We've got line builders asking for a six-axis robot arm on a floor track, carrying a 3D scanner, to measure car bodies. They'll fit it into their own inspection cells, so it has to arrive as one unit that they can bolt down, plug in and service. Plan on 1,000 a year. It should cost us under €60,000 to build, without the scanner head and the control cabinet.

It carries 150 kg at the face of the tool flange, scanner and its mounting included, and reaches 3.2 m from the base's turning axis to the wrist centre. I need at least 300° of turn at the base, 80°/s on the three big axes and 100°/s on the wrist axes. The track needs 4.2 m of travel at 1.3 m/s, within a floor strip 1.3 m wide and 8 m long. The whole lot stays under 4.5 t. A 300 N push from the side mustn't reach the scanner. The big motors must come out in the cell without splitting the arm.

The tool face is ISO 9409-1-160. Some customers will put the arm on plinths they already have: eight M24 bolts on an 800 mm circle, at 37.5° and 52.5° in each quarter. The scanner weighs 7.3 kg, is screwed on at both sides, on faces 236 mm apart, and runs on 48 V over Ethernet. The customer's cabinet holds the drives and gives 400 V three-phase. The halls are dusty, 5 to 40 °C. A power cut mustn't drop the load, and someone must be able to free each arm axis by hand. After a year without power it should still know where it stands. Design it to ISO 10218-1.

**Design reasoning**

## What 150 kg at 3.2 m asks for

Axis 1 turns the frame on its base, 2 is the shoulder, 3 the elbow, 4 rolls the forearm, 5 tilts the wrist and 6 turns the tool. Offsets of 320, 1,280, 200 and 1,592.5 mm, with axis 2 at +85°, put the wrist centre 320 + 1,275 + 1,605 = 3,200 mm out.

The flange is then 1.80 m from axis 3 and 3.08 m from axis 2. The payload alone asks 150 × 9.81 × 1.80 = 2.65 kN m of axis 3 and 4.53 kN m of axis 2. The arm's own weight comes on top, so every kilogram at the wrist counts.

## Four choices that shape the arm

| Choice | Taken | Alternative, and why it loses |
|---|---|---|
| Holding the shoulder | Spring balancer behind axis 2 | Counterweight: 8.3 kN m at 0.6 m behind the axis needs 1,410 kg |
| Lower arm | Hung from one side of the frame | Fork: a second bearing and a wider frame, though the reducer's bearings already carry the joint |
| Wrist drives | Motors 5 and 6 in the wrist | Shafts through the forearm: save about 0.23 kN m on axis 3, but need nested shafts 1.6 m long and bevel gears |
| Track drive | Rack and pinion | Screw: 50 mm across and 5 m long, it whips below 600 rpm even with both ends clamped; 1.3 m/s at 40 mm lead needs 1,950 |

## Drives against loads

Gearing is taken at 85% efficiency, and torque is capped at what each reducer bears.

| Axis | Motor × ratio | Rated / peak | Need |
|---|---|---|---|
| 1 | 24 N m × 218 | 4.4 / 12.3 kN m | About 4,000 kg m² stretched out (estimate): 0.6 s to 100°/s |
| 2 | 24 × 265 | 5.4 / 16.9 | At most 5.2 after the balancer (estimate) |
| 3 | 24 × 250 | 4.9 / 12.3 | 4.8 (estimate) |
| 4 | 9.5 × 146 | 1.2 / 3.7 | 0.84 with the payload as far out as the scanner guard's front, 572 mm |
| 5 | 9.5 × 202 | 1.6 / 4.0 | 0.84, same case |
| 6 | 5.7 × 140 | 0.68 / 1.9 | 0.25 with the payload 170 mm off axis |
| Track | 9.5 × 20, pinion 127.3 | 2.5 / 8.0 kN | 2,230 kg (estimate): up to 3.6 m/s² |

Three motor sizes cover all seven drives. Cycloidal reducers serve axes 1, 2, 3, 5 and 6, and their built-in bearings carry the joints, with a support bearing on the far side of axis 5. Their tilting moments still have to be worked out and held against the makers' ratings, axis 1's first. Axis 4 uses three spur stages beside a tubular shaft, which leaves its middle free for the wrist's cables.

## The balancer

Without it, axis 2 has 0.87 kN m left after the payload. Motor and reducer 3 alone (79 kg at 1.275 m) take 0.99.

Three nested springs add up to about 113 N/mm, at a shear modulus of 80.5 GPa. They are squeezed 226 mm with the arm upright and 415 mm at +85°, so the rod pulls 26 to 47 kN. On a lever of 177 mm that gives 8.3 kN m. At 78.5 GPa, a usual figure for hot-coiled springs, it would be 0.2 kN m less, as much as axis 2 has to spare, so the first springs' rate must be measured. The middle spring is wound the other way, so that neighbours cannot catch in each other.

## A light wrist on an iron arm

Axis 3 has about 0.1 kN m to spare, which 6.4 kg at the wrist centre would use up. Fork and tilting housing are therefore aluminium; the arm's other main castings are ductile iron. The extender tube, 168 mm outside with a 7 mm wall, bears only 12 MPa from the payload.

Both faces of reducer 5 are oily, so its joints don't rely on friction. Six 12 mm dowels on a 120 mm circle carry the 4 kN m peak at its output, at 98 MPa of shear; four of 8 mm on a 204 mm circle carry it at the case, at 195 MPa. All are drawn as unhardened ISO 2338 pins, which may be too soft for that, and must become hardened ISO 8734 ones.

## Track and stops

The beams are 300 × 150 × 10 hollow sections on seven feet, 950 mm apart. A roller block at its rated 60 kN in mid-span bends one to about 22 MPa. Solid bars would add some 1.8 t each and break the mass limit. Guideways and rack sit on welded bars that are milled in line after stress relief, so the long weldment need only be straight to 3 mm.

At 1.5 m/s the carriage brings 2.5 kJ to a hydraulic buffer rated for 3.5 kJ, and the drive's 8.0 kN peak adds 0.8 over its 100 mm stroke. If carriage and arm weigh over 2,400 kg, the buffer must grow. A 46 mm pin stops axis 1, and rubber dampers sit on the stops of axes 2 and 3. Ribs 16 mm thick back the lower arm's wall where the elbow dampers strike.

## Making 1,000 a year

| Pieces | Material | Process |
|---|---|---|
| Base, frame, lower arm, arm housing, tubular shaft, extender, balancer housing | Ductile iron | Sand cast, then milled or turned |
| Wrist housings, cast covers | Aluminium A356 | Sand cast, milled |
| Gears | 16MnCr5 | Bar or forged blanks, hobbed, case-hardened, ground |
| Piston rod, pins, tool flange | 42CrMo4 | Turned |
| Piston, rod eye, guide sleeve | C45 | Rod eye forged, then machined; the others turned |
| Springs | Spring steel | Coiled hot, hardened, shot-peened |
| Track frame, carriage | S355 | Frame sawn or cut, welded, then milled; carriage flame-cut from plate and bored |
| Brackets, lids | S235 | Laser-cut, many bent |
| Scanner guard | 6061-T6 | Laser-cut plates, sawn rails |

The cost aim favours sand patterns over die-casting tools, and castings over welded arms. Castings get 3 mm of stock on machined faces, draft, and openings for their cores. Motors, reducers, guideways, rack, energy chain and feed-through are bought.

## Cables through turning joints

The harness rises through a 102 mm tube in axis 1, climbs inside the lower arm and runs through the tubular shaft. At axis 5 it lies round a drum like a clock spring, so tilting bends it and hardly twists it. The scanner's line leaves the harness at the frame, runs outside in a conduit with a spring retractor, and crosses axis 6 in a flat rotary feed-through.

## Assembly and service

1. Weld and mill the track; fit rack, guideways and carriage.
2. Join frame, reducer 1 and base, and bolt them down.
3. Add the lower arm, then the balancer, which a press tool holds drawn out until it is pinned.
4. Add the arm housing and extender, and draw in the harness while the forearm is open.
5. Add the wrist, feed-through, scanner and covers.

Pinions are shrunk into the motor shafts and come out with them. The largest, 100 mm over its teeth, passes its motor's 114.3 mm pilot bore.

## Check against the brief

| Target | Verdict |
|---|---|
| 150 kg | To be tested: axis 3 holds an estimated 4.8 of 4.9 kN m with the load at the flange face; 100 mm further out adds 0.15, which passes the rating |
| 3.2 m reach | Met as drawn, if axis 2's stronger damper leaves it +85°: 3,200 mm, over the energy chain too: the wrist centre is then 520 + 780 + 112 = 1,412 mm up. Guard and conduit clamp reach up to 630 mm from it, so at worst they are at 782 mm, and the chain's top is at 720 |
| 300° at the base | 340° as drawn; to be checked with the axis 1 damper and its pin, which may take no more than 40° of it |
| 80 and 100°/s | To be tested with full load: the drives are set for at least 90 and 120°/s, but the motors' rated torque is given at 2,000 rpm, and axis 2 at 80°/s turns its motor at 3,530. Its 5.2 kN m then asks 23 N m, or 8.5 kW of a 5 kW motor: the maker's torque curve must first be shown to bear that duty, or the motor must grow |
| 4.2 m at 1.3 m/s | Travel met: 4.75 m. Speed to be tested with full load: the drive is set for 1.5 m/s, but at 1.3 m/s its motor turns at 3,900 rpm, and its rated torque is given at 2,000 |
| 1.3 × 8 m strip | Met: 1.17 m, and about 6.8 m with chain and cables at the ends |
| 4.5 t | To be tested: budget 3.35 t, and the pieces add up to nearer 3.8 t |
| 300 N from the side | Not yet met, then to be tested: a rail of the scanner's guard bears 82 MPa and bends 1.2 mm. But behind the rails each side is open for 211 mm, where a hand reaches the scanner: more rails or a plate must close it, and aren't in the model yet |
| Big motors out in the cell | Not yet met, then to be tested. Brakes 2 and 3 leave with their motors, so a bolted lock on each of these axes must hold the arm first; its size has to be worked out |
| Tool face, M24 pattern, scanner, 400 V | Met; the scanner's Ethernet through the rotary feed-through is to be tested |
| Holds in a power cut | Met at rest: brake 3 holds 42 × 250 = 10.5 kN m against 4.8, and brake 4, the tightest, 12 × 146 = 1.75 against 0.84; stopping from speed is to be tested |
| Hand release | To be tested: one button per arm axis, which needs 24 V from the cabinet even in a power cut, or a trapped person can't be freed. So a 24 V lead battery of 7 Ah, fused at 5 A, comes in the arm's box with its charger, to be fitted in the cabinet and changed every three years. The largest brake draws 0.8 A: 7 / 0.8 holds it open for about 8 h, and for 4 h with half the capacity gone. The battery feeds the buttons' line alone, as all brakes must shut in a power cut, and does so through the cabinet's key switch, or a stray push on a button could drop the arm |
| Position after a year | To be tested: 17 Ah at an estimated 0.6 mA lasts about three years. The track's count hangs on its own drive's battery, which must last the year too |
| Dust, 5 to 40 °C, ISO 10218-1 | To be tested; ISO 10218-1 isn't met until the stops of axes 1 to 3 are put right |
| €60,000 | Not costed: all pieces have to be priced at 1,000 a year before release; shared motors, sand castings and bought drives serve it |

Of these weak spots I accept only axis 4's play; the others stay open:
- The controller must keep forearm, tool and the conduit's loop above the chain by their height, as no limit on axis 2 alone does it, and axis 5 within about ±105° so that the guard clears the wrist. Customers still have to be asked whether theirs can.
- The conduit bends to an estimated 90 to 95 mm at the far ends of axes 3 and 4, and wears early there. Its path or those ends must change until it keeps to its maker's smallest bend.
- The axis 1 stop pin may yield under the drive's peak; it is changed afterwards. It must still stop the stretched arm at 100°/s, which brings 6.1 kJ, and 0.21 kJ more for each degree that the drive pushes on at its 12.3 kN m peak: a damper and a pin to suit have to be worked out and tested, and may cost some of the 340°.
- The rubber dampers of axes 2 and 3 can't stop the arm at full speed: at 90°/s, 150 kg alone bring 1.8 kJ to axis 2's at 3.08 m, and 0.6 kJ to axis 3's at 1.80 m. That is about 30 J for each cm³ of their rubber, which bears a few. Stronger ones have to be worked out and tested for both, and axis 2's must leave it the full +85°, or the reach falls short of 3.2 m: at 80° it is 3,186 mm.
- Axis 4 keeps 0.04 mm of play in its last mesh, 1.1 minutes of arc.
- Room for a hand at the connector box's power plugs is tight; if a trial with gloves fails, the sockets must move apart.
- The big motors' 2.5 mm² cores bear the rated 16 A, but only an estimated 12 A if all motors of a bundle run at their rating without end. They need thicker copper, worked out for 16 A in the full bundle; the cables will then be stiffer and thicker, so clips, motor plugs and bends have to be chosen to suit.
- Small shrink voids may remain in some casting bosses, so the first castings are sectioned.

The model that follows still lacks the axis 1 damper and its pin, the stronger dampers of axes 2 and 3, the thicker cores, the axis locks, the hardened dowels of reducer 5 and the hand release's battery with its charger. People's safety hangs on all six, so we can't release it without them. The scanner guard's sides must be closed before release too.

design.py (build123d, millimetres) builds the pieces and their assembly, and ends with product, the parts list, where each made piece names the folder of its shop programs. Its other words: bodies: what moves as one, the first standing still; joins: how the copies of a body hold; joints: a tree, each at 0 in the pose drawn; stops: copies that meet at the end of a range; loops: pins that close a linkage; couples: gears, screws, belts and cables; springs: their two ends; order: each copy with the way it comes from, and how far; show: about six seconds of the product at work; stands: false if it is held, hung or bolted down; mounted: what a wall, door or bench holds; carries: the load of its use; yearly: how many are made in a year; spec: the ratings, loads, sizes and flows of such a product; drives: what moves each axis; tools: tool points with their payload; harnesses: wires and cables with their ends, holds and runs, cut to length; tolerances: datums, sizes and fits that matter, by piece. Part 1 of 6:

FILE: design.py
import math
from functools import cache
from typing import NamedTuple

from build123d import *


# Every link has its own frame: x forward, y to the robot's left, z up, with all axes at zero.
# An outline is a belt round circles (u, v, radius), anticlockwise; a negative radius is a hollow curve.
# Seen along z, (u, v) is (x, y); along y it is (x, z); along x it is (y, z).
# A turned profile is a list of (radius, height) or (radius, height, corner radius).


class Seat(NamedTuple):
    """A milled face, bore or recess: its floor lies at level, and it opens toward face."""
    face: str
    level: float
    outline: list
    height: float
    land: float  # how far the cut reaches in from the outline
    mouth: float = None  # the level of its lead-in chamfer


class Screws(NamedTuple):
    """Like screws whose heads bear at level and look toward face; grip is what they clamp."""
    link: str
    face: str
    level: float
    spots: list
    size: int
    length: int
    grip: float


class Bore(NamedTuple):
    """A drilled hole."""
    at: Vector
    along: Vector
    d: float
    depth: float
    tap: float = 0
    tap_depth: float = 0
    ream: bool = False


class Motor(NamedTuple):
    square: float
    pilot: float
    circle: float
    screw: int
    flange: float
    length: float
    shaft: float
    shank: float
    socket: float
    apart: float = 36  # the power and the feedback socket


class Reducer(NamedTuple):
    outside: float
    pilot: float
    flange: tuple
    length: float
    output: float
    spigot: float
    case_ring: tuple  # count, circle, screw
    output_ring: tuple
    bore: float


class Gear(NamedTuple):
    module: float
    teeth: int
    start: float
    end: float
    backlash: float = 0.1


class Key(NamedTuple):
    """A parallel key, DIN 6885; how deep it lies in the shaft, and how far the hub's keyway reaches."""
    wide: float
    high: float
    long: float
    sunk: float
    proud: float


class Taper(NamedTuple):
    """A taper roller bearing, ISO 355, as on its data sheet."""
    bore: float
    outside: float
    width: float
    cone: float  # the widths of its rings
    cup: float
    rollers: int
    angle: float  # of the cup's raceway
    lean: float  # of the rollers
    apex: float  # where their cones meet
    slant: float  # from there to a roller's middle
    roller: float = 6.3


class Port(NamedTuple):
    """An oil plug's place, the way its head looks, and how far its hole runs to the oil."""
    link: str
    at: Vector
    out: Vector
    depth: float


class Clip(NamedTuple):
    """A P-clip on a face: the bundle runs over spot at the heading, and the tab lies on that side of it."""
    link: str
    face: str
    level: float
    spot: tuple
    heading: float
    d: int
    side: int = 1
    screw: int = 10


class Sheet(NamedTuple):
    """A blank on a plane, and its bends (x of the line, angle); what lies beyond a line is folded."""
    plane: Plane
    thickness: float
    outline: list
    bends: tuple = ()
    windows: tuple = ()


def polar(radius, angle, at=(0, 0)):
    return at[0] + radius * math.cos(math.radians(angle)), at[1] + radius * math.sin(math.radians(angle))


def ring(count, circle, at=(0, 0), first=None):
    return [polar(circle / 2, (180 / count if first is None else first) + 360 * k / count, at) for k in range(count)]


def grid(us, vs):
    return [(u, v) for u in us for v in vs]


def point(axis, u, v, h):
    return Vector({"x": (h, u, v), "y": (u, h, v), "z": (u, v, h)}[axis[-1]])


def way(face):
    return point(face, 0, 0, -1 if face[0] == "-" else 1)


def on_face(face, level, spot):
    """A place on a face, and the way out of it."""
    return point(face, *spot, level), way(face)


def on_rim(axis, level, radius, angle, at=(0, 0)):
    """A place on a cylinder, and the way out of it."""
    return point(axis, *polar(radius, angle, at), level), point(axis, *polar(1, angle), 0)


def heading(a, b):
    return math.degrees(math.atan2(b[1] - a[1], b[0] - a[0]))


def swung(points, angle, at=(0, 0)):
    """Points or circles turned about the origin, then set at a place."""
    return [(*polar(math.hypot(*p[:2]), heading((0, 0), p) + angle, at), *p[2:]) for p in points]


def disc(d, at=(0, 0)):
    return [(*at, d / 2)]


def corners(points):
    """The outline of a polygon (u, v) or (u, v, corner radius)."""
    if sum(a[0] * b[1] - b[0] * a[1] for a, b in zip(points, points[1:] + points[:1])) < 0:
        points = points[::-1]
    circles = []
    for before, p, after in zip(points[-1:] + points, points, points[1:] + points[:1]):
        turn = (heading(p, after) - heading(before, p) + 180) % 360 - 180
        radius = math.copysign(p[2], turn) if len(p) > 2 else 0
        circles.append((*polar(radius / math.cos(math.radians(turn / 2)), heading(before, p) + turn / 2 + 90, p), radius))
    return circles


def oblong(u0, u1, v0, v1, r=0):
    return [(u0 + r, v0 + r, r), (u1 - r, v0 + r, r), (u1 - r, v1 - r, r), (u0 + r, v1 - r, r)]


def inset(outline, by):
    return [(u, v, r - by) for u, v, r in outline]


def outward(face, level, by):
    return level + by if face[0] == "+" else level - by


def round_seat(face, level, d, height, core=0, at=(0, 0)):
    return Seat(face, level, disc(d, at), height, (d - core) / 2)


def fit_seat(face, level, d, height, core=0, at=(0, 0), air=0):
    """A bore with a lead-in; under a face that stays as cast, its cut begins in the air."""
    return round_seat(face, level, d, height + air, core, at)._replace(mouth=outward(face, level, height))


def centres(a, b):
    return a.module * (a.teeth + b.teeth) / 2


def allowance(t, angle):
    return math.radians(abs(angle)) * (BEND_RADIUS + BEND_K) * t


def setback(t, angle=90):
    """From a bend's outer corner back to its line on the blank."""
    return (BEND_RADIUS + 1) * t * math.tan(math.radians(abs(angle) / 2)) - allowance(t, angle) / 2


# ---------------------------------------------------------------- axes and pose
BASE_HEIGHT = 520
SHOULDER = (320, 780)
LOWER_ARM = 1280
ELBOW = (0, LOWER_ARM)
ELBOW_RISE = 200
FOREARM = 1592.5
FLANGE = 200
PAYLOAD = 150
POSE = {1: -5, 2: -43, 3: 43, 4: 0, 5: -55, 6: 0}
# The dress pack follows these whole ranges. In the cell, the controller keeps the tool off the energy chain and the cage off the wrist.
RANGE = {1: (-170, 170), 2: (-65, 85), 3: (-180, 70), 4: (-300, 300), 5: (-130, 130), 6: (-360, 360)}
TRAVEL = (-2310, 2440)  # the controller's limits; the overtravel and a buffer's stroke lie beyond each

# ---------------------------------------------------------------- shop standards
STOCK = 3  # on cast and forged faces that are machined
FORGE_DRAFT = 0.12
PLAY = 0.04  # off a pilot or a journal
CAST_PLAY = 0.16  # off a large spigot that enters a milled casting, or on its seat if the spigot is bought
PRESS = 0.04  # on a pressed shaft
LEAD_IN = 0.8
END_FLOAT = 0.3
DOWEL, SHORT_DOWEL, WRIST_DOWEL, LARGE_DOWEL = (8, 24), (8, 20), (12, 32), (16, 40)
PLUG_THREAD, PLUG_BOSS = 14, 36
THROW = 0.5  # of the eccentric ring that sets the track's mesh
REAM_STOCK = 0.5
O_RING, O_RING_GROOVE = 3, (2.4, 4)  # cord; depth and width
BEND_RADIUS, BEND_K = 1.5, 0.43  # in thicknesses
PITCH = {3: 0.5, 4: 0.7, 5: 0.8, 6: 1, 8: 1.25, 10: 1.5, 12: 1.75, 16: 2, 20: 1.5, 24: 3, 27: 2}
TAP_DRILL = {3: 2.5, 4: 3.3, 5: 4.2, 6: 5, 8: 6.8, 10: 8.5, 12: 10.2, 16: 14, 20: 18.5, 24: 21, 27: 25}
CLEARANCE = {3: 3.4, 4: 4.5, 5: 5.5, 6: 6.6, 8: 9, 10: 11, 12: 13.5, 16: 17.5, 24: 30}
HEAD = {3: (5.5, 2.5), 4: (7, 3), 5: (8.5, 4), 6: (10, 5), 8: (13, 6), 10: (16, 8), 12: (18, 10), 16: (24, 14)}  # ISO 4762: head, key
CLAMP_HOLE = 9  # holds a large piece on the machine's table

# ---------------------------------------------------------------- bought drives
MAIN_MOTOR = Motor(square=180, pilot=114.3, circle=200, screw=12, flange=18, length=258, shaft=40, shank=22, socket=228)
WRIST_MOTOR = Motor(square=130, pilot=110, circle=145, screw=8, flange=12, length=240, shaft=30, shank=16, socket=212)
HAND_MOTOR = WRIST_MOTOR._replace(length=185, socket=72, apart=24)
MAIN_MOTOR_SEAT, WRIST_MOTOR_SEAT = oblong(-92, 92, -92, 92, 24), oblong(-66, 66, -66, 66, 24)
MOTOR_PILOT, SHANK_LENGTH, SOCKET_RISE = 7, 32, 4
SPIGOT, FACE_RING = 4, 143  # an O-ring of this mean diameter shuts in the oil that passes the through screws of reducer 5
CARRIER_FLOOR, PILOT_BEARING = 24, (16, 22, 12)  # a needle bearing HK 1612 in the floor of carrier 3 bears the nose of its long sun gear
REDUCER = {
    1: Reducer(456, 380, (52, 110), 146, 340, 200, (24, 418, 12), (18, 280, 16), 162),
    2: Reducer(395, 348, (40, 90), 160, 300, 130, (24, 374, 12), (16, 176, 16), 42),
    3: Reducer(325, 280, (32, 72), 135, 250, 140, (24, 303, 10), (16, 192, 16), 42),
    5: Reducer(221, 184, (35, 57), 76, 170, 90, (16, 204, 8), (12, 112, 10), 32),
    6: Reducer(189, 156, (20, 42), 70, 140, 40, (16, 173, 6), (8, 70, 10), 28),
}

# ---------------------------------------------------------------- track
TRACK = (-2950, 3350)  # the roller blocks stay wholly on the guideways with either buffer pushed home
BEAM_Y, BEAM, BEAM_WALL, BEAM_CORNER = 330, (150, 300), 10, 18
FOOT, FOOT_THICK = (100, 1100), 20
FOOT_X = range(TRACK[0] + 300, TRACK[1], 950)
ANCHORS = grid([0], (-515, -450, 450, 515))  # the M20 anchors, the levelling shims and the fence belong to the site
BEAM_TOP = FOOT_THICK + BEAM[1]
BEAM_OUT, BEAM_IN = BEAM_Y + BEAM[0] / 2, BEAM_Y - BEAM[0] / 2
TIE, TIE_WALL, TIE_TOP = 100, 6, 234
# The seats are bars on the beams. The welded track is stress-relieved and straightened to 3 in its length; then they are milled in line
GUIDE_SEAT, GUIDE_BARS, SEAT_STOCK = (70, 40), 3, 10
RACK_SEAT, RACK_LEDGE, RACK_BARS = (45, 45), (25, 20), 3  # the bar, and the rebate in it whose floor and shoulder bear the rack
GUIDE_HOLE_PITCH = 210
GUIDE_Y, GUIDE_Z, GUIDE = 390, BEAM_TOP + GUIDE_SEAT[1] - SEAT_STOCK, (100, 30)  # the rollers run on three sides of its overhanging edge
CARRIAGE_X, CARRIAGE_Y, CARRIAGE_Z = (-440, 665), (-520, 620), (440, 480)
BLOCK_LENGTH = 185
BLOCK_X = (CARRIAGE_X[0] + BLOCK_LENGTH / 2, CARRIAGE_X[1] - BLOCK_LENGTH / 2)
PAD = oblong(175, 430, -400, 400, 20)
PAD_WINDOW = oblong(230, 375, -150, 150, 40)  # the rear one goes on through the carriage: the way to the clips in the base
PAD_DOWELS = grid([300], (-376, 376))
CARRIAGE_CLAMPS = grid((-200, 200), (-220, 220))  # under the pads
RACK_X = (-2560, 2690)  # the pinion stays in mesh with either buffer pushed home
RACK_Y, RACK_Z, RACK_DEPTH = BEAM_OUT + RACK_SEAT[0] - RACK_LEDGE[0], (250, 290), 35  # deep to its pitch line
RACK_SEAT_TOP = RACK_Z[0] + RACK_LEDGE[1]
GUIDE_SEAT_LENGTH, RACK_SEAT_LENGTH = (TRACK[1] - TRACK[0]) // GUIDE_BARS, (RACK_X[1] - RACK_X[0]) // RACK_BARS  # each seat is bars end to end, one stroke of the gantry each
RACK_HOLE_BACK, RACK_HOLE_PITCH, RACK_SINK = 12, 125, (15, 9)  # drilled crosswise as sold: the counterbores stay 10.5 behind the tooth roots
TRACK_PINION, FELT_PINION = 127.3, 72
TRACK_DRIVE = (0, RACK_Y + RACK_DEPTH + TRACK_PINION / 2)
FELT_AXLE = polar((TRACK_PINION + FELT_PINION) / 2, 0, TRACK_DRIVE)  # greases the pinion, and so the rack
GEARHEAD_PILOT, GEARHEAD_TOP = 130, 530
MESH_RING, MESH_COLLAR, MESH_RING_AT = (146, 52), (160, 5), polar(THROW, 180, TRACK_DRIVE)  # turned from below, it moves the pinion into the rack
# A hydraulic buffer at each end takes the 2.5 kJ of the carriage at full speed with 32 kN; a striker under the carriage meets it 40 beyond the travel
OVERTRAVEL = 40
TRACK_BUFFER, PLUNGER = (60, 170, 20), (32, 110)  # across, high, stud
STOP_Y, STOP_Z, STOP_THICK = -110, 285, 40
STRIKER_HALF, STRIKER_DOWELS = 80, grid((-60, 60), [STOP_Y])
STOP_X = [end + side * (OVERTRAVEL + STRIKER_HALF + PLUNGER[1] + TRACK_BUFFER[1]) for end, side in zip(TRAVEL, (-1, 1))]
FLOOR_BUNDLE, BASE_BUNDLE = 40, 38
CHAIN_Y, CHAIN_WIDTH, CHAIN_HEIGHT, CHAIN_PITCH, CHAIN_RADIUS = 105, 260, 70, 125, 205
CHAIN_END, CHAIN_BEND, CHAIN_FLOOR = 625, 2000, 240
CHAIN_TOP, TRAY_X = CHAIN_FLOOR + 2 * CHAIN_RADIUS, (180, 3160)
CABLE_WINDOW = oblong(350, 540, CHAIN_Y - 45, CHAIN_Y + 45, 30)
PUMP, DISTRIBUTOR = (615, -380), (520, -130)
GREASE_HOLES = grid([455], (-250, 240, 310))  # the hoses' ways through the carriage

# ---------------------------------------------------------------- base
BASE_BOLTS = ring(4, 800, first=37.5) + ring(4, 800, first=52.5)
BASE_FOOT, BASE_DECK = 60, (143, 170)
BASE_SLEEVE, BASE_SLEEVES = (45, -10, 14), BASE_BOLTS[0:3:2]  # across, from, to: two sleeves round the bolts locate the base
BASE_PLATE = corners([p for a in range(0, 360, 90) for p in swung([(357, -290, 25), (357, 290, 25)], a)])
BASE_SKIRT = corners([p for a in range(0, 360, 90) for p in swung([(362, -142, 20), (362, 142, 20)], a)])
BASE_CONE = [(0, 100), (342, 100), (338, 142, 6), (294, 192, 20), (244, 204, 20), (236, 214, 4), (0, 214)]
BASE_WELL = [(0, 173), (167, 173), (169, 178), (195, 178, 3), (197, 220), (0, 220)]
BASE_ROOM = [(0, -10), (330, -10), (328, 126, 8), (290, 134, 12), (274, 182, 12), (213, 194, 8), (211, 140, 8), (65, 140), (65, 176), (0, 176)]
BASE_NOTCHES, NOTCH_FLOOR = range(-135, 136, 15), 150  # seats for extra stops
NOTCH = [(315, 0, 17), (350, 0, 19)]
TUNNEL, TUNNEL_HALF, TUNNEL_TOP = -450, 185, 198
BRIDGE_X, BRIDGE_Z = -325, 88
STOP_PIN, STOP_PIN_Z, STOP_PIN_D, STOP_SHANK = (280, 0), (205, 322), 46, (40, 55)
BASE_CLAMPS = ring(8, 368)
BASE_LUG, BASE_LUG_TOP = oblong(-300, -240, -180, -150, 8), 280
BASE_DRAIN, DRAIN_RING = polar(113, -140), 17  # the oil of reducer 1 runs out through its carrier, the deck and a hose
BASE_SEATS = [
    Seat("-z", 0, corners([p for a in range(0, 360, 90) for p in swung([(368, -335, 30), (368, 335, 30)], a)]), STOCK + 1, 170),
    Seat("-z", 0, oblong(TUNNEL - 14, -340, -TUNNEL_HALF - 14, TUNNEL_HALF + 14, 12), STOCK + 1, 62),
    round_seat("-z", BASE_DECK[0], 310, STOCK + 1, 250),
    round_seat("+z", BASE_DECK[1], REDUCER[1].output + 4, 10, 120),
    fit_seat("+z", BASE_DECK[1] - SPIGOT - 1, REDUCER[1].spigot, SPIGOT + 1, 120),
]
SLEEVE_SEATS = [fit_seat("-z", BASE_SLEEVE[2] + 2, BASE_SLEEVE[0], BASE_SLEEVE[2] + 2, at=spot) for spot in BASE_SLEEVES]
STOP_PIN_SEAT = fit_seat("+z", STOP_PIN_Z[0] - STOP_SHANK[1] - 2, STOP_SHANK[0], STOP_SHANK[1] + 2, at=STOP_PIN, air=1)
BOX_REAR, BOX_SHEET = -600, 4
BIG_COUPLER, SMALL_COUPLER = (40, 56, 44), (23, 40, 30)  # barrel, flange, screw square
COUPLER_Z, COUPLER_REACH = 90, 20
COUPLERS = {"arm": (-110, BIG_COUPLER), "control": (-20, SMALL_COUPLER), "scanner": (50, SMALL_COUPLER), "shoulder": (125, BIG_COUPLER)}

# ---------------------------------------------------------------- turning frame
FRAME_FACE, DECK, MOTOR_1_FACE = 280, 398, 410
CENTRE_WHEEL, PINION_1 = Gear(2.5, 148, 0, 25), Gear(2.5, 38, -66, -39)
CENTRE_WHEEL_Z = 345
MOTOR_1_ANGLE = 115
MOTOR_1 = polar(centres(CENTRE_WHEEL, PINION_1), MOTOR_1_ANGLE)
CABLE_TUBE, CABLE_TUBE_Z = (110, 102.3), (152, DECK)
NECK, SKIRT, SKIRT_BORE = 237, 218, 462  # its skirt comes down over reducer 1
DECK_TOP = [(222, -122, 72), (215, 205, 80), (-70, 170, 110), (-105, -125, 98), (80, -178, 90)]
CUP = [(272, 0, 0.01), (296, 1, 0.03), (320, 2.5, 0.14), (346, 4.5, 0.52), (372, 7.5, 0.92), (402, 10.5, 1)]  # height, tilt, and how far the round neck has become the deck's outline
CUP_RISE, CUP_RIM = 30, 26  # the heading toward which its rim climbs into the ear, and the rim's width
DECK_ROOM = [*inset(DECK_TOP[-1:] + DECK_TOP[:1], CUP_RIM), (228, 400, 40), (-400, 400, 40), (-400, -230, 40)]
EAR_ROOT = [(322, oblong(20, 150, 90, 200, 45)), (350, oblong(22, 235, 120, 268, 50)), (398, oblong(30, 278, 150, 310, 36))]
EAR = [(245, 385, 35), (*SHOULDER, 212), (58, 400, 35)]
EAR_FACE, EAR_WEB, EAR_RIM, MOTOR_2_FACE = 180, 285, 315, 282
BOARD_BOX, BOARD_BOX_FACE = [(160, 432, 28), (280, 432, 28), (412, 628, 28), (160, 628, 28)], 345
BOARD_CORNERS = (225, 300, 30, 135)  # where the lid's screws stand in them
BOARD_LID_TOP, BOARD_LEVEL, BUTTON_HEIGHT = 385, 367, 17.5
BOX_WALL, GROMMET_HOLE = (EAR_FACE - STOCK, EAR_FACE + 7), 32  # shuts the board box toward the deck
GROMMETS = {"arm": ((225, 480), 20), "shoulder": ((165, 525), 14), "control": ((190, 434), 14)}  # place and bore
PIVOT, BALANCER_Y = (-330, 635), -45
PIVOT_IN, PIVOT_OUT, PIVOT_D, PIVOT_CIRCLE = 188, 235, (55, 45), 78
HORN_TOP = 66  # the radius round a pivot
HORNS = {  # the arms that grow out of the neck and bear the balancer: height, section
    -1: [(316, oblong(-140, -40, -186, -106, 34)), (357, oblong(-224, -60, -246, -142, 38)), (400, oblong(-286, -118, -276, -188, 30)), (455, oblong(-338, -180, -280, -228, 18)),
         (520, oblong(-362, -232, -277, -236, 14)), (575, oblong(-377, -257, -274, -237, 14)), (PIVOT[1], oblong(-390, -270, -272, -237, 14))],
    1: [(322, oblong(-190, -110, 50, 130, 36)), (360, oblong(-250, -150, 80, 176, 40)), (405, oblong(-292, -204, 116, 188, 28)), (455, oblong(-330, -236, 139, 188, 20)),
        (520, oblong(-361, -254, 146, 186, 16)), (575, oblong(-377, -263, 147, 184, 15)), (PIVOT[1], oblong(-390, -270, 147, 182, 15))],
}
HORN_BEAM = [(-292, 420, 16), (-212, 356, 22), (-186, 368, 20)]
POST_FACE = -302
BRACKET_LEVEL = DECK + 12
FRAME_CLAMPS = {DECK: [(240, -112), (250, 90)], DECK + 24: [(-238, -70)]}
EAR_PLUGS = [polar(136, a, SHOULDER) for a in (100, -15)]
EAR_LUG, EAR_LUG_Y = polar(236, 88, SHOULDER), (220, 244)
EAR_HOLES = [polar(along, 77.5, (37, 405)) for along in (125, 170, 205)]
SHOULDER_STOP_ANGLE, SHOULDER_STOP_HALF = -25, 30  # from upright
SHOULDER_BUFFER, ELBOW_BUFFER = (50, 30, 10), (36, 20, 8)  # across, high, stud
SHOULDER_STOP = swung(oblong(-SHOULDER_STOP_HALF, SHOULDER_STOP_HALF, 170, 262, 5), -SHOULDER_STOP_ANGLE, SHOULDER)
FRAME_SEATS = [
    round_seat("-z", SKIRT, 2 * NECK + 44, STOCK + 1, SKIRT_BORE - 44),
    round_seat("-z", FRAME_FACE, SKIRT_BORE - 2, STOCK + 1, 360),
    fit_seat("-z", FRAME_FACE + 26, REDUCER[1].pilot + CAST_PLAY, 26, 340),
    Seat("+z", MOTOR_1_FACE, swung(MAIN_MOTOR_SEAT, 0, MOTOR_1), STOCK + 1, 56),
    fit_seat("+z", 376, MAIN_MOTOR.pilot, MOTOR_1_FACE - 376, 76, MOTOR_1),
    fit_seat("+z", 376, CABLE_TUBE[0], DECK - 376, 70, air=1),
    round_seat("-y", EAR_FACE, 402, 60, 330, SHOULDER),
    fit_seat("-y", EAR_FACE + 58, REDUCER[2].pilot + CAST_PLAY, 58, 310, SHOULDER),
    round_seat("-y", BALANCER_Y - PIVOT_OUT, 106, STOCK + 1, 40, PIVOT),
    fit_seat("-y", BALANCER_Y - PIVOT_IN + 1, PIVOT_D[0], PIVOT_OUT - PIVOT_IN + 1, 18, PIVOT),
    round_seat("+y", BALANCER_Y + PIVOT_OUT, 106, STOCK + 1, 40, PIVOT),
    fit_seat("+y", BALANCER_Y + PIVOT_IN - 1, PIVOT_D[0], PIVOT_OUT - PIVOT_IN + 1, 18, PIVOT),
    Seat("+y", BOARD_BOX_FACE, inset(BOARD_BOX, -3), STOCK + 1, 24),
    round_seat("+y", MOTOR_2_FACE, 236, STOCK + 1, 90, SHOULDER),
    fit_seat("+y", 254, MAIN_MOTOR.pilot, MOTOR_2_FACE - 254, 76, SHOULDER),
    *[round_seat("+y", MOTOR_2_FACE, 28, STOCK + 1, at=spot) for spot in EAR_PLUGS],
]
MEASURING_BOARD, BRAKE_BOARD = (198, 288, 462, 632), (153, 193, 436, 626)  # x and z of the edges
BOARD_THICK, BATTERY = 1.6, (350, 612)
BUTTONS = [(173, 470 + 24 * k) for k in range(6)]
BUTTON_SLOT = [(*BUTTONS[0], 9), (*BUTTONS[-1], 9)]  # the buttons stand just under the seal, and close 2 below the rim, where nothing leans on them

# ---------------------------------------------------------------- balancer (x from its pivots toward the eye)
CRANK = 180
EYE = polar(CRANK, heading(SHOULDER, PIVOT))  # on the lower arm: in line with the pivots when it is upright
EYE_POSED = swung([EYE], -POSE[2], SHOULDER)[0]
EYE_X = math.dist(PIVOT, EYE_POSED)
CAN = [(0, -218), (196, -218), (198, -175, 12), (161, -162, 15), (159, 303, 22), (104, 314, 12), (100, 363), (0, 363)]
CAN_ROOM = [(0, -300), (149, -300), (149, 285, 3), (60, 285, 3), (60, 297, 4), (86, 301, 6), (82, 335, 8), (42, 335), (42, 440), (0, 440)]
CAN_REAR, CAN_NOSE, CAN_FLOOR, CAN_BOSS = -215, 360, 285, 185
SEAT_THICK, SLEEVE_NOSE = 5, 80  # the spring seat lies on the floor and is centred on the guide sleeve
SPRING_SEAT = CAN_FLOOR - SEAT_THICK
LID_THICK = 12
CAP_SHEET, CAP_HEIGHT, CAP_CROWN, CAP_RIM, CAP_SLOPE = 2, 24, 48, 89, math.tan(math.radians(30))
CAP_BRIM = CAP_CROWN + CAP_HEIGHT * CAP_SLOPE
CAN_LUG = (70, 176)
ROD_D, ROD_LENGTH, ROD_NECK, ROD_STUD, EYE_SHANK = 60, 565, 48, 27, 95
PISTON_X = EYE_X - EYE_SHANK - ROD_LENGTH
PISTON_THICK = 30
SPRINGS = {"outer": (284, 28, 6.5), "middle": (214, 22, 9), "inner": (156, 16, 12.5)}  # outside, wire, active coils: 7 from the wall and from each other
SPRING_HAND = {"outer": "right", "middle": "left", "inner": "right"}  # so that neighbours cannot catch in each other
# Peeled 51CrV4 bar, hardened in oil, tempered, shot-peened and set: the springs see 825 MPa at most, with the curvature factor of EN 13906.
# Their ends are closed and ground, and at the end of the stroke they stay 23 or more from solid.
SPRING_FREE, SPRING_FITTED = 680, SPRING_SEAT - PISTON_X
SPRING_PLAY, SPRING_RIDGE = 1.5, 10  # ridges on the piston and on the seat centre both ends of each spring
SPRING_SPIGOT = SPRINGS["outer"][0] - 2 * (SPRINGS["outer"][1] + SPRING_PLAY)
EYE_BEARING, EYE_OUTSIDE, EYE_WIDTH = (40, 80, 28), 104, 40
CIRCLIP, CIRCLIP_GROOVE = 2.5, (83.5, 2.65)  # DIN 472 for a bore of 80
EYE_LOCK = (20 - EYE_SHANK, 10)  # place and length of the set screw on the rod's stud
LUGS = (-102, -70, -20, 12)

# ---------------------------------------------------------------- lower arm (z along it)
ARM = [(10, 0, 178), (-768, 330, 1000), (*ELBOW, 143), (-1632, 520, -1500)]
ARM_CROWN = [(10, 0, 168), (-808, 220, 1000), (*ELBOW, 135), (-1430, 660, -1400)]
ARM_IN, ARM_WIDEST, ARM_CREASE, ARM_OUT, ARM_WALL = -165, -215, -290, -350, 8
HUB_FACE, HUB_FLOOR, TOP_FACE, TOP_FLOOR = 90, 56, -200, -236
BARREL = [(-172, [(15, 0, 160), (55, 370, 105)]), (-110, [(18, 0, 143), (42, 190, 100)]), (HUB_FACE + STOCK, [(15, 0, 138), (10, 95, 80)])]
HUB_POCKET, TOP_POCKET, TOP_STEP = (15, 0, 150), 118, 190
ARM_WINDOWS, ARM_RECESS, RECESS_FLOOR = [(36, 544), (22, 776)], oblong(-88, 108, 895, 1160, 34), -190
STOP_RIB, STOP_RIB_REACH, STOP_RIB_FOOT = 16, 110, -260  # behind each place that an elbow damper meets, a rib ties the wall to the floor of the recess
USER_HOLES = {("-y", ARM_OUT): [(108, 270), (90, 756)], ("+y", ARM_IN): grid((-46, 110), (480, 615))}  # M12, for equipment on the arm
USER_DISH, ARM_SPOT, ARM_TAB = 4, (112, 365), (-147, 1135)
ARM_CLAMPS = {HUB_FLOOR - STOCK: ring(4, 50), TOP_FLOOR - STOCK: [polar(32, a, ELBOW) for a in (100, 180, 260)]}
SHOULDER_LUGS = [(side, end - SHOULDER_STOP_ANGLE) for side, end in zip((1, -1), RANGE[2])]  # which side of the frame's stop, and how far round
LUG_FACE = SHOULDER_STOP_HALF + SHOULDER_BUFFER[1] + 2
LUG_HEAD, LUG_WEB = [(LUG_FACE, 202, 3), (128, 166, 6), (128, 236, 8), (LUG_FACE, 260, 3)], [(LUG_FACE - 2, 60), (112, -40), (138, 20, 60), (138, 234, 12), (LUG_FACE - 2, 263, 3)]
LUG_Y = (24, 86, 174)  # the web stands on the barrel, and the head reaches over the reducer: 140 MPa under the drive's peak
SHOULDER_BUFFER_Y = 149
SHOULDER_BUFFERS = [(swung([(side * LUG_FACE, 231)], turn)[0], turn + 90 + 90 * side) for side, turn in SHOULDER_LUGS]  # place and heading
LOWER_ARM_SEATS = [
    Seat("+y", HUB_FACE, inset(BARREL[-1][1], -4), STOCK + 1, 82),
    round_seat("+y", HUB_FACE, 250, STOCK + 1, 100),
    fit_seat("+y", HUB_FACE - SPIGOT - 1, REDUCER[2].spigot, SPIGOT + 1, 92),
    round_seat("+y", TOP_FACE, 2 * TOP_STEP - 12, STOCK + 1, 110, ELBOW),
    fit_seat("+y", TOP_FACE - SPIGOT - 1, REDUCER[3].spigot, SPIGOT + 1, 102, ELBOW),
    round_seat("+y", LUGS[0] - 1, EYE_BEARING[0], LUGS[3] - LUGS[0] + 2, at=EYE),
    round_seat("-y", TOP_FLOOR, 222, STOCK + 1, 164, ELBOW),
]

# ---------------------------------------------------------------- arm housing (origin on axis 3)
TUBE_AXIS = (0, ELBOW_RISE)
DRUM_FACE, MOTOR_3_FACE, MOTOR_4_FACE = -128, 95, -104
GEAR_FRONT, GEAR_FLOOR, GEAR_SPLIT, GEAR_REAR = -118, -137, -217, -272
COVER_ROUND, COVER_GRIP = 46, 21
HOUSING_NOSE = 247
HOUSING_TUBE = [(0, GEAR_FRONT - 4), (140, GEAR_FRONT - 4), (118, GEAR_FRONT + 14, 15), (118, 196, 14), (103, 214, 10), (102, HOUSING_NOSE + STOCK), (0, HOUSING_NOSE + STOCK)]
HOUSING_ROOM = [(0, -152), (72, -152), (72, -107), (68, -107), (68, -92), (109, -84, 10), (109, 158, 10), (82, 166), (82, 181), (87, 181), (87, 260), (0, 260)]
DRUM = [(0, -131), (176, -131), (177, -92, 14), (148, -58, 20), (122, -20, 40), (117, 98), (0, 98)]
DRUM_ROOM = [(0, -140), (137, -140), (137, -76), (126, -62, 6), (108, -20, 20), (105, 69, 6), (54, 69), (54, 110), (0, 110)]
# Three spur stages of axis 4, 146 to 1; heights from the cover's face, the pinion's from its motor's. At the motor's peak their roots bear 640 MPa and their flanks 1570
WHEEL_4, PINION_4C = Gear(3, 86, 29, 77, 0.02), Gear(3, 17, 28, 78, 0.02)
WHEEL_4B, PINION_4B = Gear(2, 85, 3, 27, 0.04), Gear(2, 17, 2, 28, 0.04)
WHEEL_4A, PINION_4 = Gear(1.25, 98, 58, 76, 0.05), Gear(1.25, 17, -57, -35, 0.05)
MOTOR_4 = (205, ELBOW_RISE)
SHAFT_4C = (centres(WHEEL_4, PINION_4C), ELBOW_RISE)
SPAN_4, STAGE_4A, STAGE_4B = MOTOR_4[0] - SHAFT_4C[0], centres(WHEEL_4A, PINION_4), centres(WHEEL_4B, PINION_4B)
SHAFT_4B = polar(STAGE_4B, -math.degrees(math.acos((SPAN_4**2 + STAGE_4B**2 - STAGE_4A**2) / (2 * SPAN_4 * STAGE_4B))), SHAFT_4C)
# All made gears have their flanks ground after hardening, to ISO 1328 grade 5, from their ground seats; their backlash is that of the ground teeth.
# The last pinion is ground in steps of 0.02 of tooth thickness. The step is picked from the wheel's measured span and the bores' measured distance,
# and leaves that mesh 0.04 of play, 1.1 minutes of arc, with nothing to set
SEAT_5, SEAT_4B, SEAT_4C = 22, 26, 38  # the wheels are shrunk on, and their keys back the fit
KEYS = {SEAT_5: Key(6, 6, 14, 3.5, 2.8), SEAT_4B: Key(8, 7, 18, 4, 3.3), SEAT_4C: Key(10, 8, 22, 5, 3.3)}
GEAR_CASE, GEAR_LAND = [(*TUBE_AXIS, 157), (231, 134, 87), (205, 205, 92)], 21
# 30204 and 30205; a shim in the cover takes up each pair's end float
FIRST_BEARING, SECOND_BEARING = Taper(20, 47, 15.25, 14, 12, 14, 13.134, 11.067, -77.809, 87.262), Taper(25, 52, 16.25, 15, 13, 16, 13.856, 11.921, -82.886, 93.196)
FRONT_BEARING, FRONT_BEARING_X = (130, 180, 32), 178  # 32926
REAR_BEARING, REAR_BEARING_X = (110, 150, 25), -104  # 32922
FRONT_SEAL, REAR_SEAL = (150, 180, 15), (130, 160, 12)
ELBOW_LUG = corners([(140, 50), (250, 122, 10), (250, 192, 10), (186, 217, 10), (100, 125), (118, 110), (194, 188, 6), (225, 175, 6), (225, 134, 6), (128, 70)])
ELBOW_HEEL = (160, 131)
ELBOW_STOP = corners([(*ELBOW_HEEL, 8), (*polar(94, -15, ELBOW_HEEL), 8), (251, 195, 10), (ELBOW_HEEL[0], 229, 8)])
ELBOW_BUFFERS, ELBOW_BUFFER_Y = [(polar(68, -15, ELBOW_HEEL), -105), (polar(66, 90, ELBOW_HEEL), 180)], -198  # place and heading
ELBOW_STRIKES = [swung([polar(ELBOW_BUFFER[1], turn, spot)], -end, ELBOW)[0] for (spot, turn), end in zip(ELBOW_BUFFERS, RANGE[3][::-1])]  # where they meet the lower arm
CARRIER_BOSSES, CARRIER_LEVEL = grid((-60, 150), (-55, 55)), 348
CASE_CLAMPS = [(150, 336), (165, 26)]  # lugs that hold it on the machine's table
COVER_DOWELS, WHEEL_DOWELS = [polar(146, 147.5, TUBE_AXIS), polar(76, -30, GEAR_CASE[1])], ring(4, 85, first=0)
HOUSING_SEATS = [
    round_seat("-y", DRUM_FACE, 330, 4, 260),
    fit_seat("-y", DRUM_FACE + 51, REDUCER[3].pilot, 51, 242),
    Seat("+y", MOTOR_3_FACE, MAIN_MOTOR_SEAT, STOCK + 1, 56),
    fit_seat("+y", 67, MAIN_MOTOR.pilot, MOTOR_3_FACE - 67, 76),
    Seat("-x", GEAR_SPLIT, inset(GEAR_CASE, -3), STOCK + 1, GEAR_LAND + 8),
    fit_seat("-x", REAR_BEARING_X, REAR_BEARING[1] - PRESS, REAR_BEARING_X - GEAR_FLOOR, 112, TUBE_AXIS, air=1),
    fit_seat("-x", GEAR_FLOOR + FIRST_BEARING.width, FIRST_BEARING.outside - PRESS / 2, FIRST_BEARING.width, at=SHAFT_4B, air=1),
    round_seat("-x", GEAR_FLOOR + FIRST_BEARING.width + 1.5, 38, 1.5, at=SHAFT_4B),
    fit_seat("-x", GEAR_FLOOR + SECOND_BEARING.width, SECOND_BEARING.outside - PRESS / 2, SECOND_BEARING.width, at=SHAFT_4C, air=1),
    round_seat("-x", GEAR_FLOOR + SECOND_BEARING.width + 1.5, 43, 1.5, at=SHAFT_4C),
    round_seat("+x", HOUSING_NOSE, 210, STOCK + 1, 160, TUBE_AXIS),
    fit_seat("+x", FRONT_BEARING_X, FRONT_BEARING[1] - PRESS, HOUSING_NOSE - FRONT_BEARING_X, 142, TUBE_AXIS),
    Seat("+x", MOTOR_4_FACE, swung(WRIST_MOTOR_SEAT, 0, MOTOR_4), STOCK + 1, 58),
    fit_seat("+x", MOTOR_4_FACE - 8, WRIST_MOTOR.pilot, 8, 24, MOTOR_4),
]
# The harness enters the round room under the cable lid through a split rubber seal, whose spout looks back and down. That shuts forearm and wrist
CABLE_FLOOR, CABLE_ROOM, CABLE_LID, CABLE_LID_THICK, WRIST_BUNDLE = GEAR_REAR + 32, 144, 204, 3, 19
CABLE_SEAL_HOLE, CABLE_SEAL_Z, SPOUT, SPOUT_DROOP = 44, 158, 26, 40
COVER_FLUTES = [(polar(along, a + 90, polar(GEAR_CASE[k][2] - 11, a, GEAR_CASE[k])), a)  # place and heading, on the middle of the land
                for k, a, along in [*[(0, a, 0) for a in (80, 125, 170, 215, 250)], (0, -89, 54), (0, -89, 135), (1, -65, 0), (1, 5, 0), (2, 55, 0), (0, 73, -97)]]

# ---------------------------------------------------------------- forearm (origin on axis 4, above axis 3)
SHAFT_REAR, SHAFT_FRONT, WRIST_REAR = -160, 668, -537.5
EXTENDER_END = FOREARM + WRIST_REAR
TUBE_PILOT, TUBE_CIRCLE = 150, 192
SHAFT_PILOT, LOCK_NUT = (102, 4), (105, 140, 24)
SHAFT_TURNED = [(50, SHAFT_REAR), ((SHAFT_PILOT[0] - PLAY) / 2, SHAFT_REAR + 1), ((SHAFT_PILOT[0] - PLAY) / 2, -155), (52.5, -153), (52.5, -128), (55, -128), (55, -100), (58, -97), (58, 170),
                (65 + PRESS / 2, 177), (65 + PRESS / 2, 210), (72, 210), (FRONT_SEAL[0] / 2, 220), (FRONT_SEAL[0] / 2, 250), (96, 250)]  # the seal's lip rides up a cone of 17 degrees
SHAFT_SKIN = [(0, SHAFT_REAR - STOCK), (56, SHAFT_REAR - STOCK), (61, -100), (61, 166), (68, 173), (68, 207, 3), (78, 207), (78, 247, 3), (92, 247), (90, 622, 14), (112, 632, 8), (112, 671), (0, 671)]
SHAFT_ROOM = [(0, -232), (33, -232), (33, -122), (46, -92), (46, 180), (62, 240), (84, 280, 20), (82, 618, 20), (66, 645), (66, 750), (0, 750)]
SHAFT_WINDOW, SHAFT_PAD = [(365, 0, 44), (445, 0, 44)], 93
SHAFT_BOSS = (564, 0)
COLLAR_HOLES = {"tubular shaft": (112, [(652, 0)]), "extender": (106, [(1045, 0)])}  # M8 in the top of their front collars, for equipment
EXTENDER_SKIN = [(0, 660), (78, 660), (79, 665, 3), (112, 665), (112, 699), (86, 699, 3), (84, 712, 20), (84, 1022, 20), (86, 1032, 3), (106, 1032), (106, 1058), (79, 1058, 3), (78, 1063), (0, 1063)]
EXTENDER_ROOM = [(0, 585), (66, 585), (66, 695), (77, 717, 20), (77, 1010, 20), (66, 1032), (66, 1138), (0, 1138)]

# ---------------------------------------------------------------- wrist (origin where axes 4, 5 and 6 meet)
GEAR_CHEEK = [(0, 0, 138), (-405, 2, 78), (-405, -2, 78)]
CABLE_CHEEK = [(0, 0, 122), (-425, 40, 62), (-425, -40, 62)]
CHEEK_IN, CHEEK_OUT, CROWN, FORK_ROOT = 105, 178, 208, -280
FORK = [(-CHEEK_OUT - STOCK, GEAR_CHEEK), (-168, inset(GEAR_CHEEK, -1)), (-138, [(0, 0, 138), (-420, 30, 72), (-420, -30, 72)]), (-70, [(0, 0, 134), (-436, 42, 68), (-436, -42, 68)]),
        (110, [(0, 0, 125), (-434, 40, 68), (-434, -40, 68)]), (CHEEK_OUT + STOCK, CABLE_CHEEK)]
FORK_NECK = [(0, WRIST_REAR - STOCK), (106, WRIST_REAR - STOCK), (106, -513, 30), (113, -450), (100, -380), (0, -380)]
NECK_FLOOR, NECK_LUG = WRIST_REAR + 6, oblong(-24, 24, -90, -40, 8)  # a lug in the neck's mouth bears the harness's bracket
NECK_CLIP_X, NECK_CLIP_Z = -590, -22
MOTOR_ROOM = oblong(-468, -293, -85, 85, 44)
WHEEL_5, IDLER, PINION_5 = Gear(2, 72, 0, 14), Gear(2, 67, 0, 14), Gear(2, 36, -45, -29)
GEARS_5_Y, GEAR_5_FLOOR, MOTOR_5_FACE, CASE_5_FACE = -188, -170, -144, -130
BEARING_6204 = (20, 47, 14)
IDLERS = [(-centres(WHEEL_5, IDLER) - k * centres(IDLER, IDLER), 0) for k in (0, 1)]
MOTOR_5 = (IDLERS[1][0] - centres(IDLER, PINION_5), 0)
SUPPORT_BEARING, SUPPORT_Y, CABLE_5_FLOOR = (100, 125, 13), 116, 120  # 61820
TILT_SIDE, TILT_REAR, TILT_FACE, MOTOR_6_FACE, REDUCER_6_X = 95, -90, 128, 80, 170
# Both faces of reducer 5 are oily, so dowels between the screws carry its 4 kN m peak, with no help from friction:
# those of the output at 98 MPa of shear and 58 on the aluminium, those of the case at 195 and 102.
# Their holes are reamed through the reducer into the castings once it is screwed on
OUTPUT_5_DOWELS, CASE_5_DOWELS = ring(6, 120, first=0), ring(4, REDUCER[5].case_ring[1], first=0)
TILT_PLUGS = [("+z", 99, (107, 0)), ("-z", -99, (107, 0))]
TRUNNION, TRUNNION_HOLE = 40, 56
# The cables of motor 6 lie round a drum on the trunnion like a clock spring, in 1.4 to 2.1 turns: axis 5 only opens and closes the coil, and doesn't twist them
CABLE_DRUM, CABLE_DRUM_END, DRUM_CLIP_Y = (94, 114), 199, 173
DRUM_FLAT, DRUM_NOTCH = CABLE_DRUM[1] / 2 - 1, 44  # their clip lies on a flat, and behind it they enter the drum by a notch
FORK_BOSSES = [(face, side * top, (-250, y)) for y, top in ((-135, 118), (135, 124)) for face, side in (("+z", 1), ("-z", -1))]
GEAR_CHEEK_SPOTS, CABLE_CHEEK_SPOTS = grid((-282, -160), [24]), grid([-140], (-32, 32))
FORK_SEATS = [
    Seat("-y", -CHEEK_OUT, inset(GEAR_CHEEK, -3), STOCK + 1, 30),
    round_seat("-y", CASE_5_FACE, 224, 42, 170),
    fit_seat("-y", -CHEEK_IN + 1, REDUCER[5].pilot, 26, 146),
    *[round_seat("-y", GEARS_5_Y + IDLER.end, 32, STOCK + 1, at=spot) for spot in IDLERS],
    round_seat("-y", MOTOR_5_FACE + 4, WRIST_MOTOR.pilot, 31, 72, MOTOR_5),
    Seat("+y", CHEEK_OUT, inset(CABLE_CHEEK, -3), STOCK + 1, 26),
    fit_seat("+y", SUPPORT_Y, SUPPORT_BEARING[1] - PRESS, 17, 87, air=1),
    Seat("+y", MOTOR_5_FACE, swung(WRIST_MOTOR_SEAT, 0, MOTOR_5), STOCK + 1, 32),
    fit_seat("+y", MOTOR_5_FACE - 2, WRIST_MOTOR.pilot, 2, 82, MOTOR_5),
    round_seat("-x", WRIST_REAR, 218, STOCK + 1, 120),
    fit_seat("-x", NECK_FLOOR, TUBE_PILOT, NECK_FLOOR - WRIST_REAR, 72),
]
TILT_BODY, TILT_ROOM = oblong(-84, 84, -84, 84, 45), oblong(-69, 69, -69, 69, 30)
TILT_SEATS = [
    round_seat("+x", TILT_FACE, 204, STOCK + 1, 140),
    fit_seat("+x", TILT_FACE - 22, REDUCER[6].pilot, 22, 118),
    round_seat("+x", MOTOR_6_FACE - 4, HAND_MOTOR.pilot, 22, 72),
    Seat("-x", TILT_REAR, inset(TILT_BODY, -3), STOCK + 1, 22),
    round_seat("-y", -TILT_SIDE, 176, STOCK + 1),
    fit_seat("-y", -TILT_SIDE + SPIGOT + 1, REDUCER[5].spigot, SPIGOT + 1),
    round_seat("+y", TILT_SIDE, SUPPORT_BEARING[0], STOCK + 2, 50),
]
CAP_DEPTH = 62
ROLLER_BEARINGS = (FRONT_BEARING, REAR_BEARING, EYE_BEARING)
TOOL_CIRCLE, TOOL_RECESS, TOOL_DOWEL = 160, (100, 8), 12  # ISO 9409-1-160
FLANGE_HUB, FLANGE_SINK, FLANGE_DOWEL = 8, 11, (0, 58)  # its screws' heads lie below the recess

# ---------------------------------------------------------------- scanner and dress pack
CAGE_X, CAGE_HALF, CAGE_PLATE, CAGE_SIDE, CAGE_BAR = (222, 572), (170, 148), 12, 8, 16
CAGE_FLOOR = CAGE_X[0] + CAGE_PLATE
CAGE_RAILS, CAGE_RAIL = grid((452, CAGE_X[1] - CAGE_BAR / 2), (CAGE_BAR / 2 - CAGE_HALF[0], CAGE_HALF[0] - CAGE_BAR / 2)), 14
SCANNER_HALF, SCANNER_BACK, SCANNER_FACE, CAMERA_FACE = 118, 352, 458, 526
SCANNER_BODY = corners([(290, -97, 8), (SCANNER_FACE, -97, 4), (SCANNER_FACE, 100, 4), (SCANNER_BACK, 100, 4), (SCANNER_BACK, 64, 4), (290, 64, 16)])
SCANNER_SOCKET, LENSES = (SCANNER_BACK, 0, 82), ((-84, 54), (0, 76), (84, 54))  # two cameras and the projector between them
# Two stays carry the scanner between them; each stands on the cage's plate, and is screwed to both of its sides at two posts
STAY_THICK, STAY_POSTS = 12, (CAGE_FLOOR + 11, 393)

SCANNER_STAY = corners([(CAGE_FLOOR, -CAGE_HALF[1], 1), (256, -CAGE_HALF[1], 1), (256, -98, 12), (322, -98, 8), (338, -120, 16), (384, -120, 4), (384, -CAGE_HALF[1], 1), (402, -CAGE_HALF[1], 1), (402, -120, 4),
                        (455, -118, 6), (455, -102, 6), (346, -102, 8), (330, -74, 8), (256, -74, 10), (256, 56, 20), (292, 86, 20), (346, 86, 6), (346, 54, 10), (455, 46, 12), (455, 106, 16), (414, 110, 6),
                        (414, CAGE_HALF[1], 1), (372, CAGE_HALF[1], 1), (372, 112, 6), (292, 108, 30), (256, 124, 10), (256, CAGE_HALF[1], 1), (CAGE_FLOOR, CAGE_HALF[1], 1)])
STAY_SCREWS = [(312, -85), (376, 84), (432, 72)]
ADAPTER_DOWEL = polar(TOOL_CIRCLE / 2, 270)
DOWEL_SLOT = [(*polar(1.5, a, ADAPTER_DOWEL), TOOL_DOWEL / 2 + 0.05) for a in (90, 270)]  # the cage's plate sits on one dowel in a hole and one in a slot
# A flat rotary feed-through is the tool's adapter, and takes the scanner's line over axis 6. Two stays hold its housing to the tilting housing, and the hose arm stands on its lug
FEED_HUB, FEED_RING, FEED_X, FEED_PAD = 184, 206, (FLANGE + 2, CAGE_X[0] - 2), 106
FEED_LUG, FEED_SOCKET = oblong(80, 136, -44, 44, 6), (sum(FEED_X) / 2, 136, -30)
CASE_6_FACE, RING_STAY_THICK = TILT_FACE + 22, 4
HOSE_ARM_X, HOSE_ARM_THICK, HOSE_ARM_KNEE, HOSE_ARM_REACH, HOSE_ARM_TAB = FLANGE + 1, 8, 140, 256, 96
SWIVEL, SWIVEL_HEADING = (370, 290), -73
CONDUIT_BORE, CONDUIT, CLAMP_RISE, CLAMP_SPAN, CLAMP_FOOT = 52, 69, 70, 70, 12
WRIST_CONDUIT_BORE, WRIST_CONDUIT = 45, 60  # from the retractor on it is a size smaller, as it has to wind round the wrist
GUIDE_BORE, GUIDE_RISE = 90, 85  # the conduit slides through the upper ring on the lower arm
# The conduit lies in the retractor as a U: its far leg is clamped, and its near leg slides out through the nose as the wrist draws on it
RETRACTOR_X, RETRACTOR_Z, RETRACTOR_AXIS = (-130, 775), (CARRIER_LEVEL + 8, 496), 442
RETRACTOR_LANES, LANE_HALF, LANE_END, RETRACTOR_WALL = (-45, 255), 46, 640, 7
RETRACTOR_FLOOR, RETRACTOR_FRONT, NOSE_BORE = RETRACTOR_Z[0] + 26, RETRACTOR_X[1] - 45, 88
U_RADIUS = (RETRACTOR_LANES[1] - RETRACTOR_LANES[0]) / 2
U_CENTRE = (RETRACTOR_X[0] + RETRACTOR_WALL + LANE_HALF + U_RADIUS, sum(RETRACTOR_LANES) / 2)
INLET, INLET_Y, THROAT = (599, 282), (-208, -116), 86  # a throat grips the conduit's end, and has the coupler in its floor
POST_X, POST_Z, POST_LEAN, POST_THICK = (-372, -262), (462, 695), 50, 8
ARM_CLAMP_SPOTS = [(30, 600), (30, 1040)]

# ---------------------------------------------------------------- oil plugs and zero marks
PORTS = {
    "fill 1": Port("frame", *on_face("+z", DECK, (150, -70)), 24),
    "neck 1": Port("frame", *on_rim("z", 314, 250, 75), 59),
    "drain 1": Port("base", *on_face("-y", -TUNNEL_HALF, (-385, 100)), 35),
    "fill 2": Port("frame", *on_face("+y", MOTOR_2_FACE, EAR_PLUGS[0]), 30),
    "level 2": Port("frame", *on_face("+y", MOTOR_2_FACE, EAR_PLUGS[1]), 30),
    "drain 2": Port("frame", *on_rim("y", 248, 112, -37, polar(174, -90, SHOULDER)), 112),
    "fill 3": Port("arm housing", *on_face("-x", -128, (40, 0)), 31),
    "drain 3": Port("arm housing", *on_face("-z", -172, (0, -62)), 52),
    "fill 4": Port("arm housing", *on_face("-x", GEAR_REAR, (215, 225)), 18),
    "drain 4": Port("arm housing", *on_face("-x", GEAR_REAR, (170, 88)), 20),
    "fill 5": Port("wrist", *on_face("-y", -CROWN, (-222, 24)), 18),
    "drain 5": Port("wrist", *on_face("-y", -CROWN, (-55, -80)), 18),
}
COVER_PORTS, CHEEK_PORTS = ("fill 4", "drain 4"), ("fill 5", "drain 5")
DRAIN_HEADING, FITTING_REACH, ELBOW_HEIGHT = -53, 18, 12  # of the drain hose's fittings
ZERO_HOLE = (6, 6)
ZERO_MARKS = {  # a reamed hole in each link: the two pins of a gauge enter only at zero, where the turn counter is then set
    "track": {"carriage": on_face("-y", CARRIAGE_Y[0], (0, sum(CARRIAGE_Z) / 2)), "track beam": on_face("-y", -BEAM_OUT, (0, 200))},
    1: {"base": on_face("-x", -298, (-165, 260)), "frame": on_face("-x", -302, (0, 310))},
    2: {"frame": on_rim("y", 195, EAR[1][2], 29, SHOULDER), "lower arm": on_rim("y", SHOULDER_BUFFER_Y, 266, 29)},
    3: {"lower arm": on_rim("y", ARM_WIDEST, ARM[2][2], 180, ELBOW), "arm housing": on_rim("y", -115, 177, 180)},
    4: {"arm housing": on_rim("x", 235, 102.5, -90, TUBE_AXIS), "tubular shaft": on_rim("x", 259, 92, -90)},
    5: {"wrist fork": on_face("+z", 125, (0, 113)), "tilt housing": on_face("+z", 83, (0, 76))},
    6: {"tilt housing": on_face("+z", 99, (120, 0)), "tool flange": on_rim("z", 19, 100, 90)},
}

# ---------------------------------------------------------------- turned pieces, about z; a third number here is a chamfer


def chamfered(profile):
    out = []
    for before, p, after in zip(profile[-1:] + profile, profile, profile[1:] + profile[:1]):
        out += [tuple(round(v, 3) for v in polar(p[2], heading(p, q), p)) for q in (before, after)] if len(p) > 2 else [p]
    return out
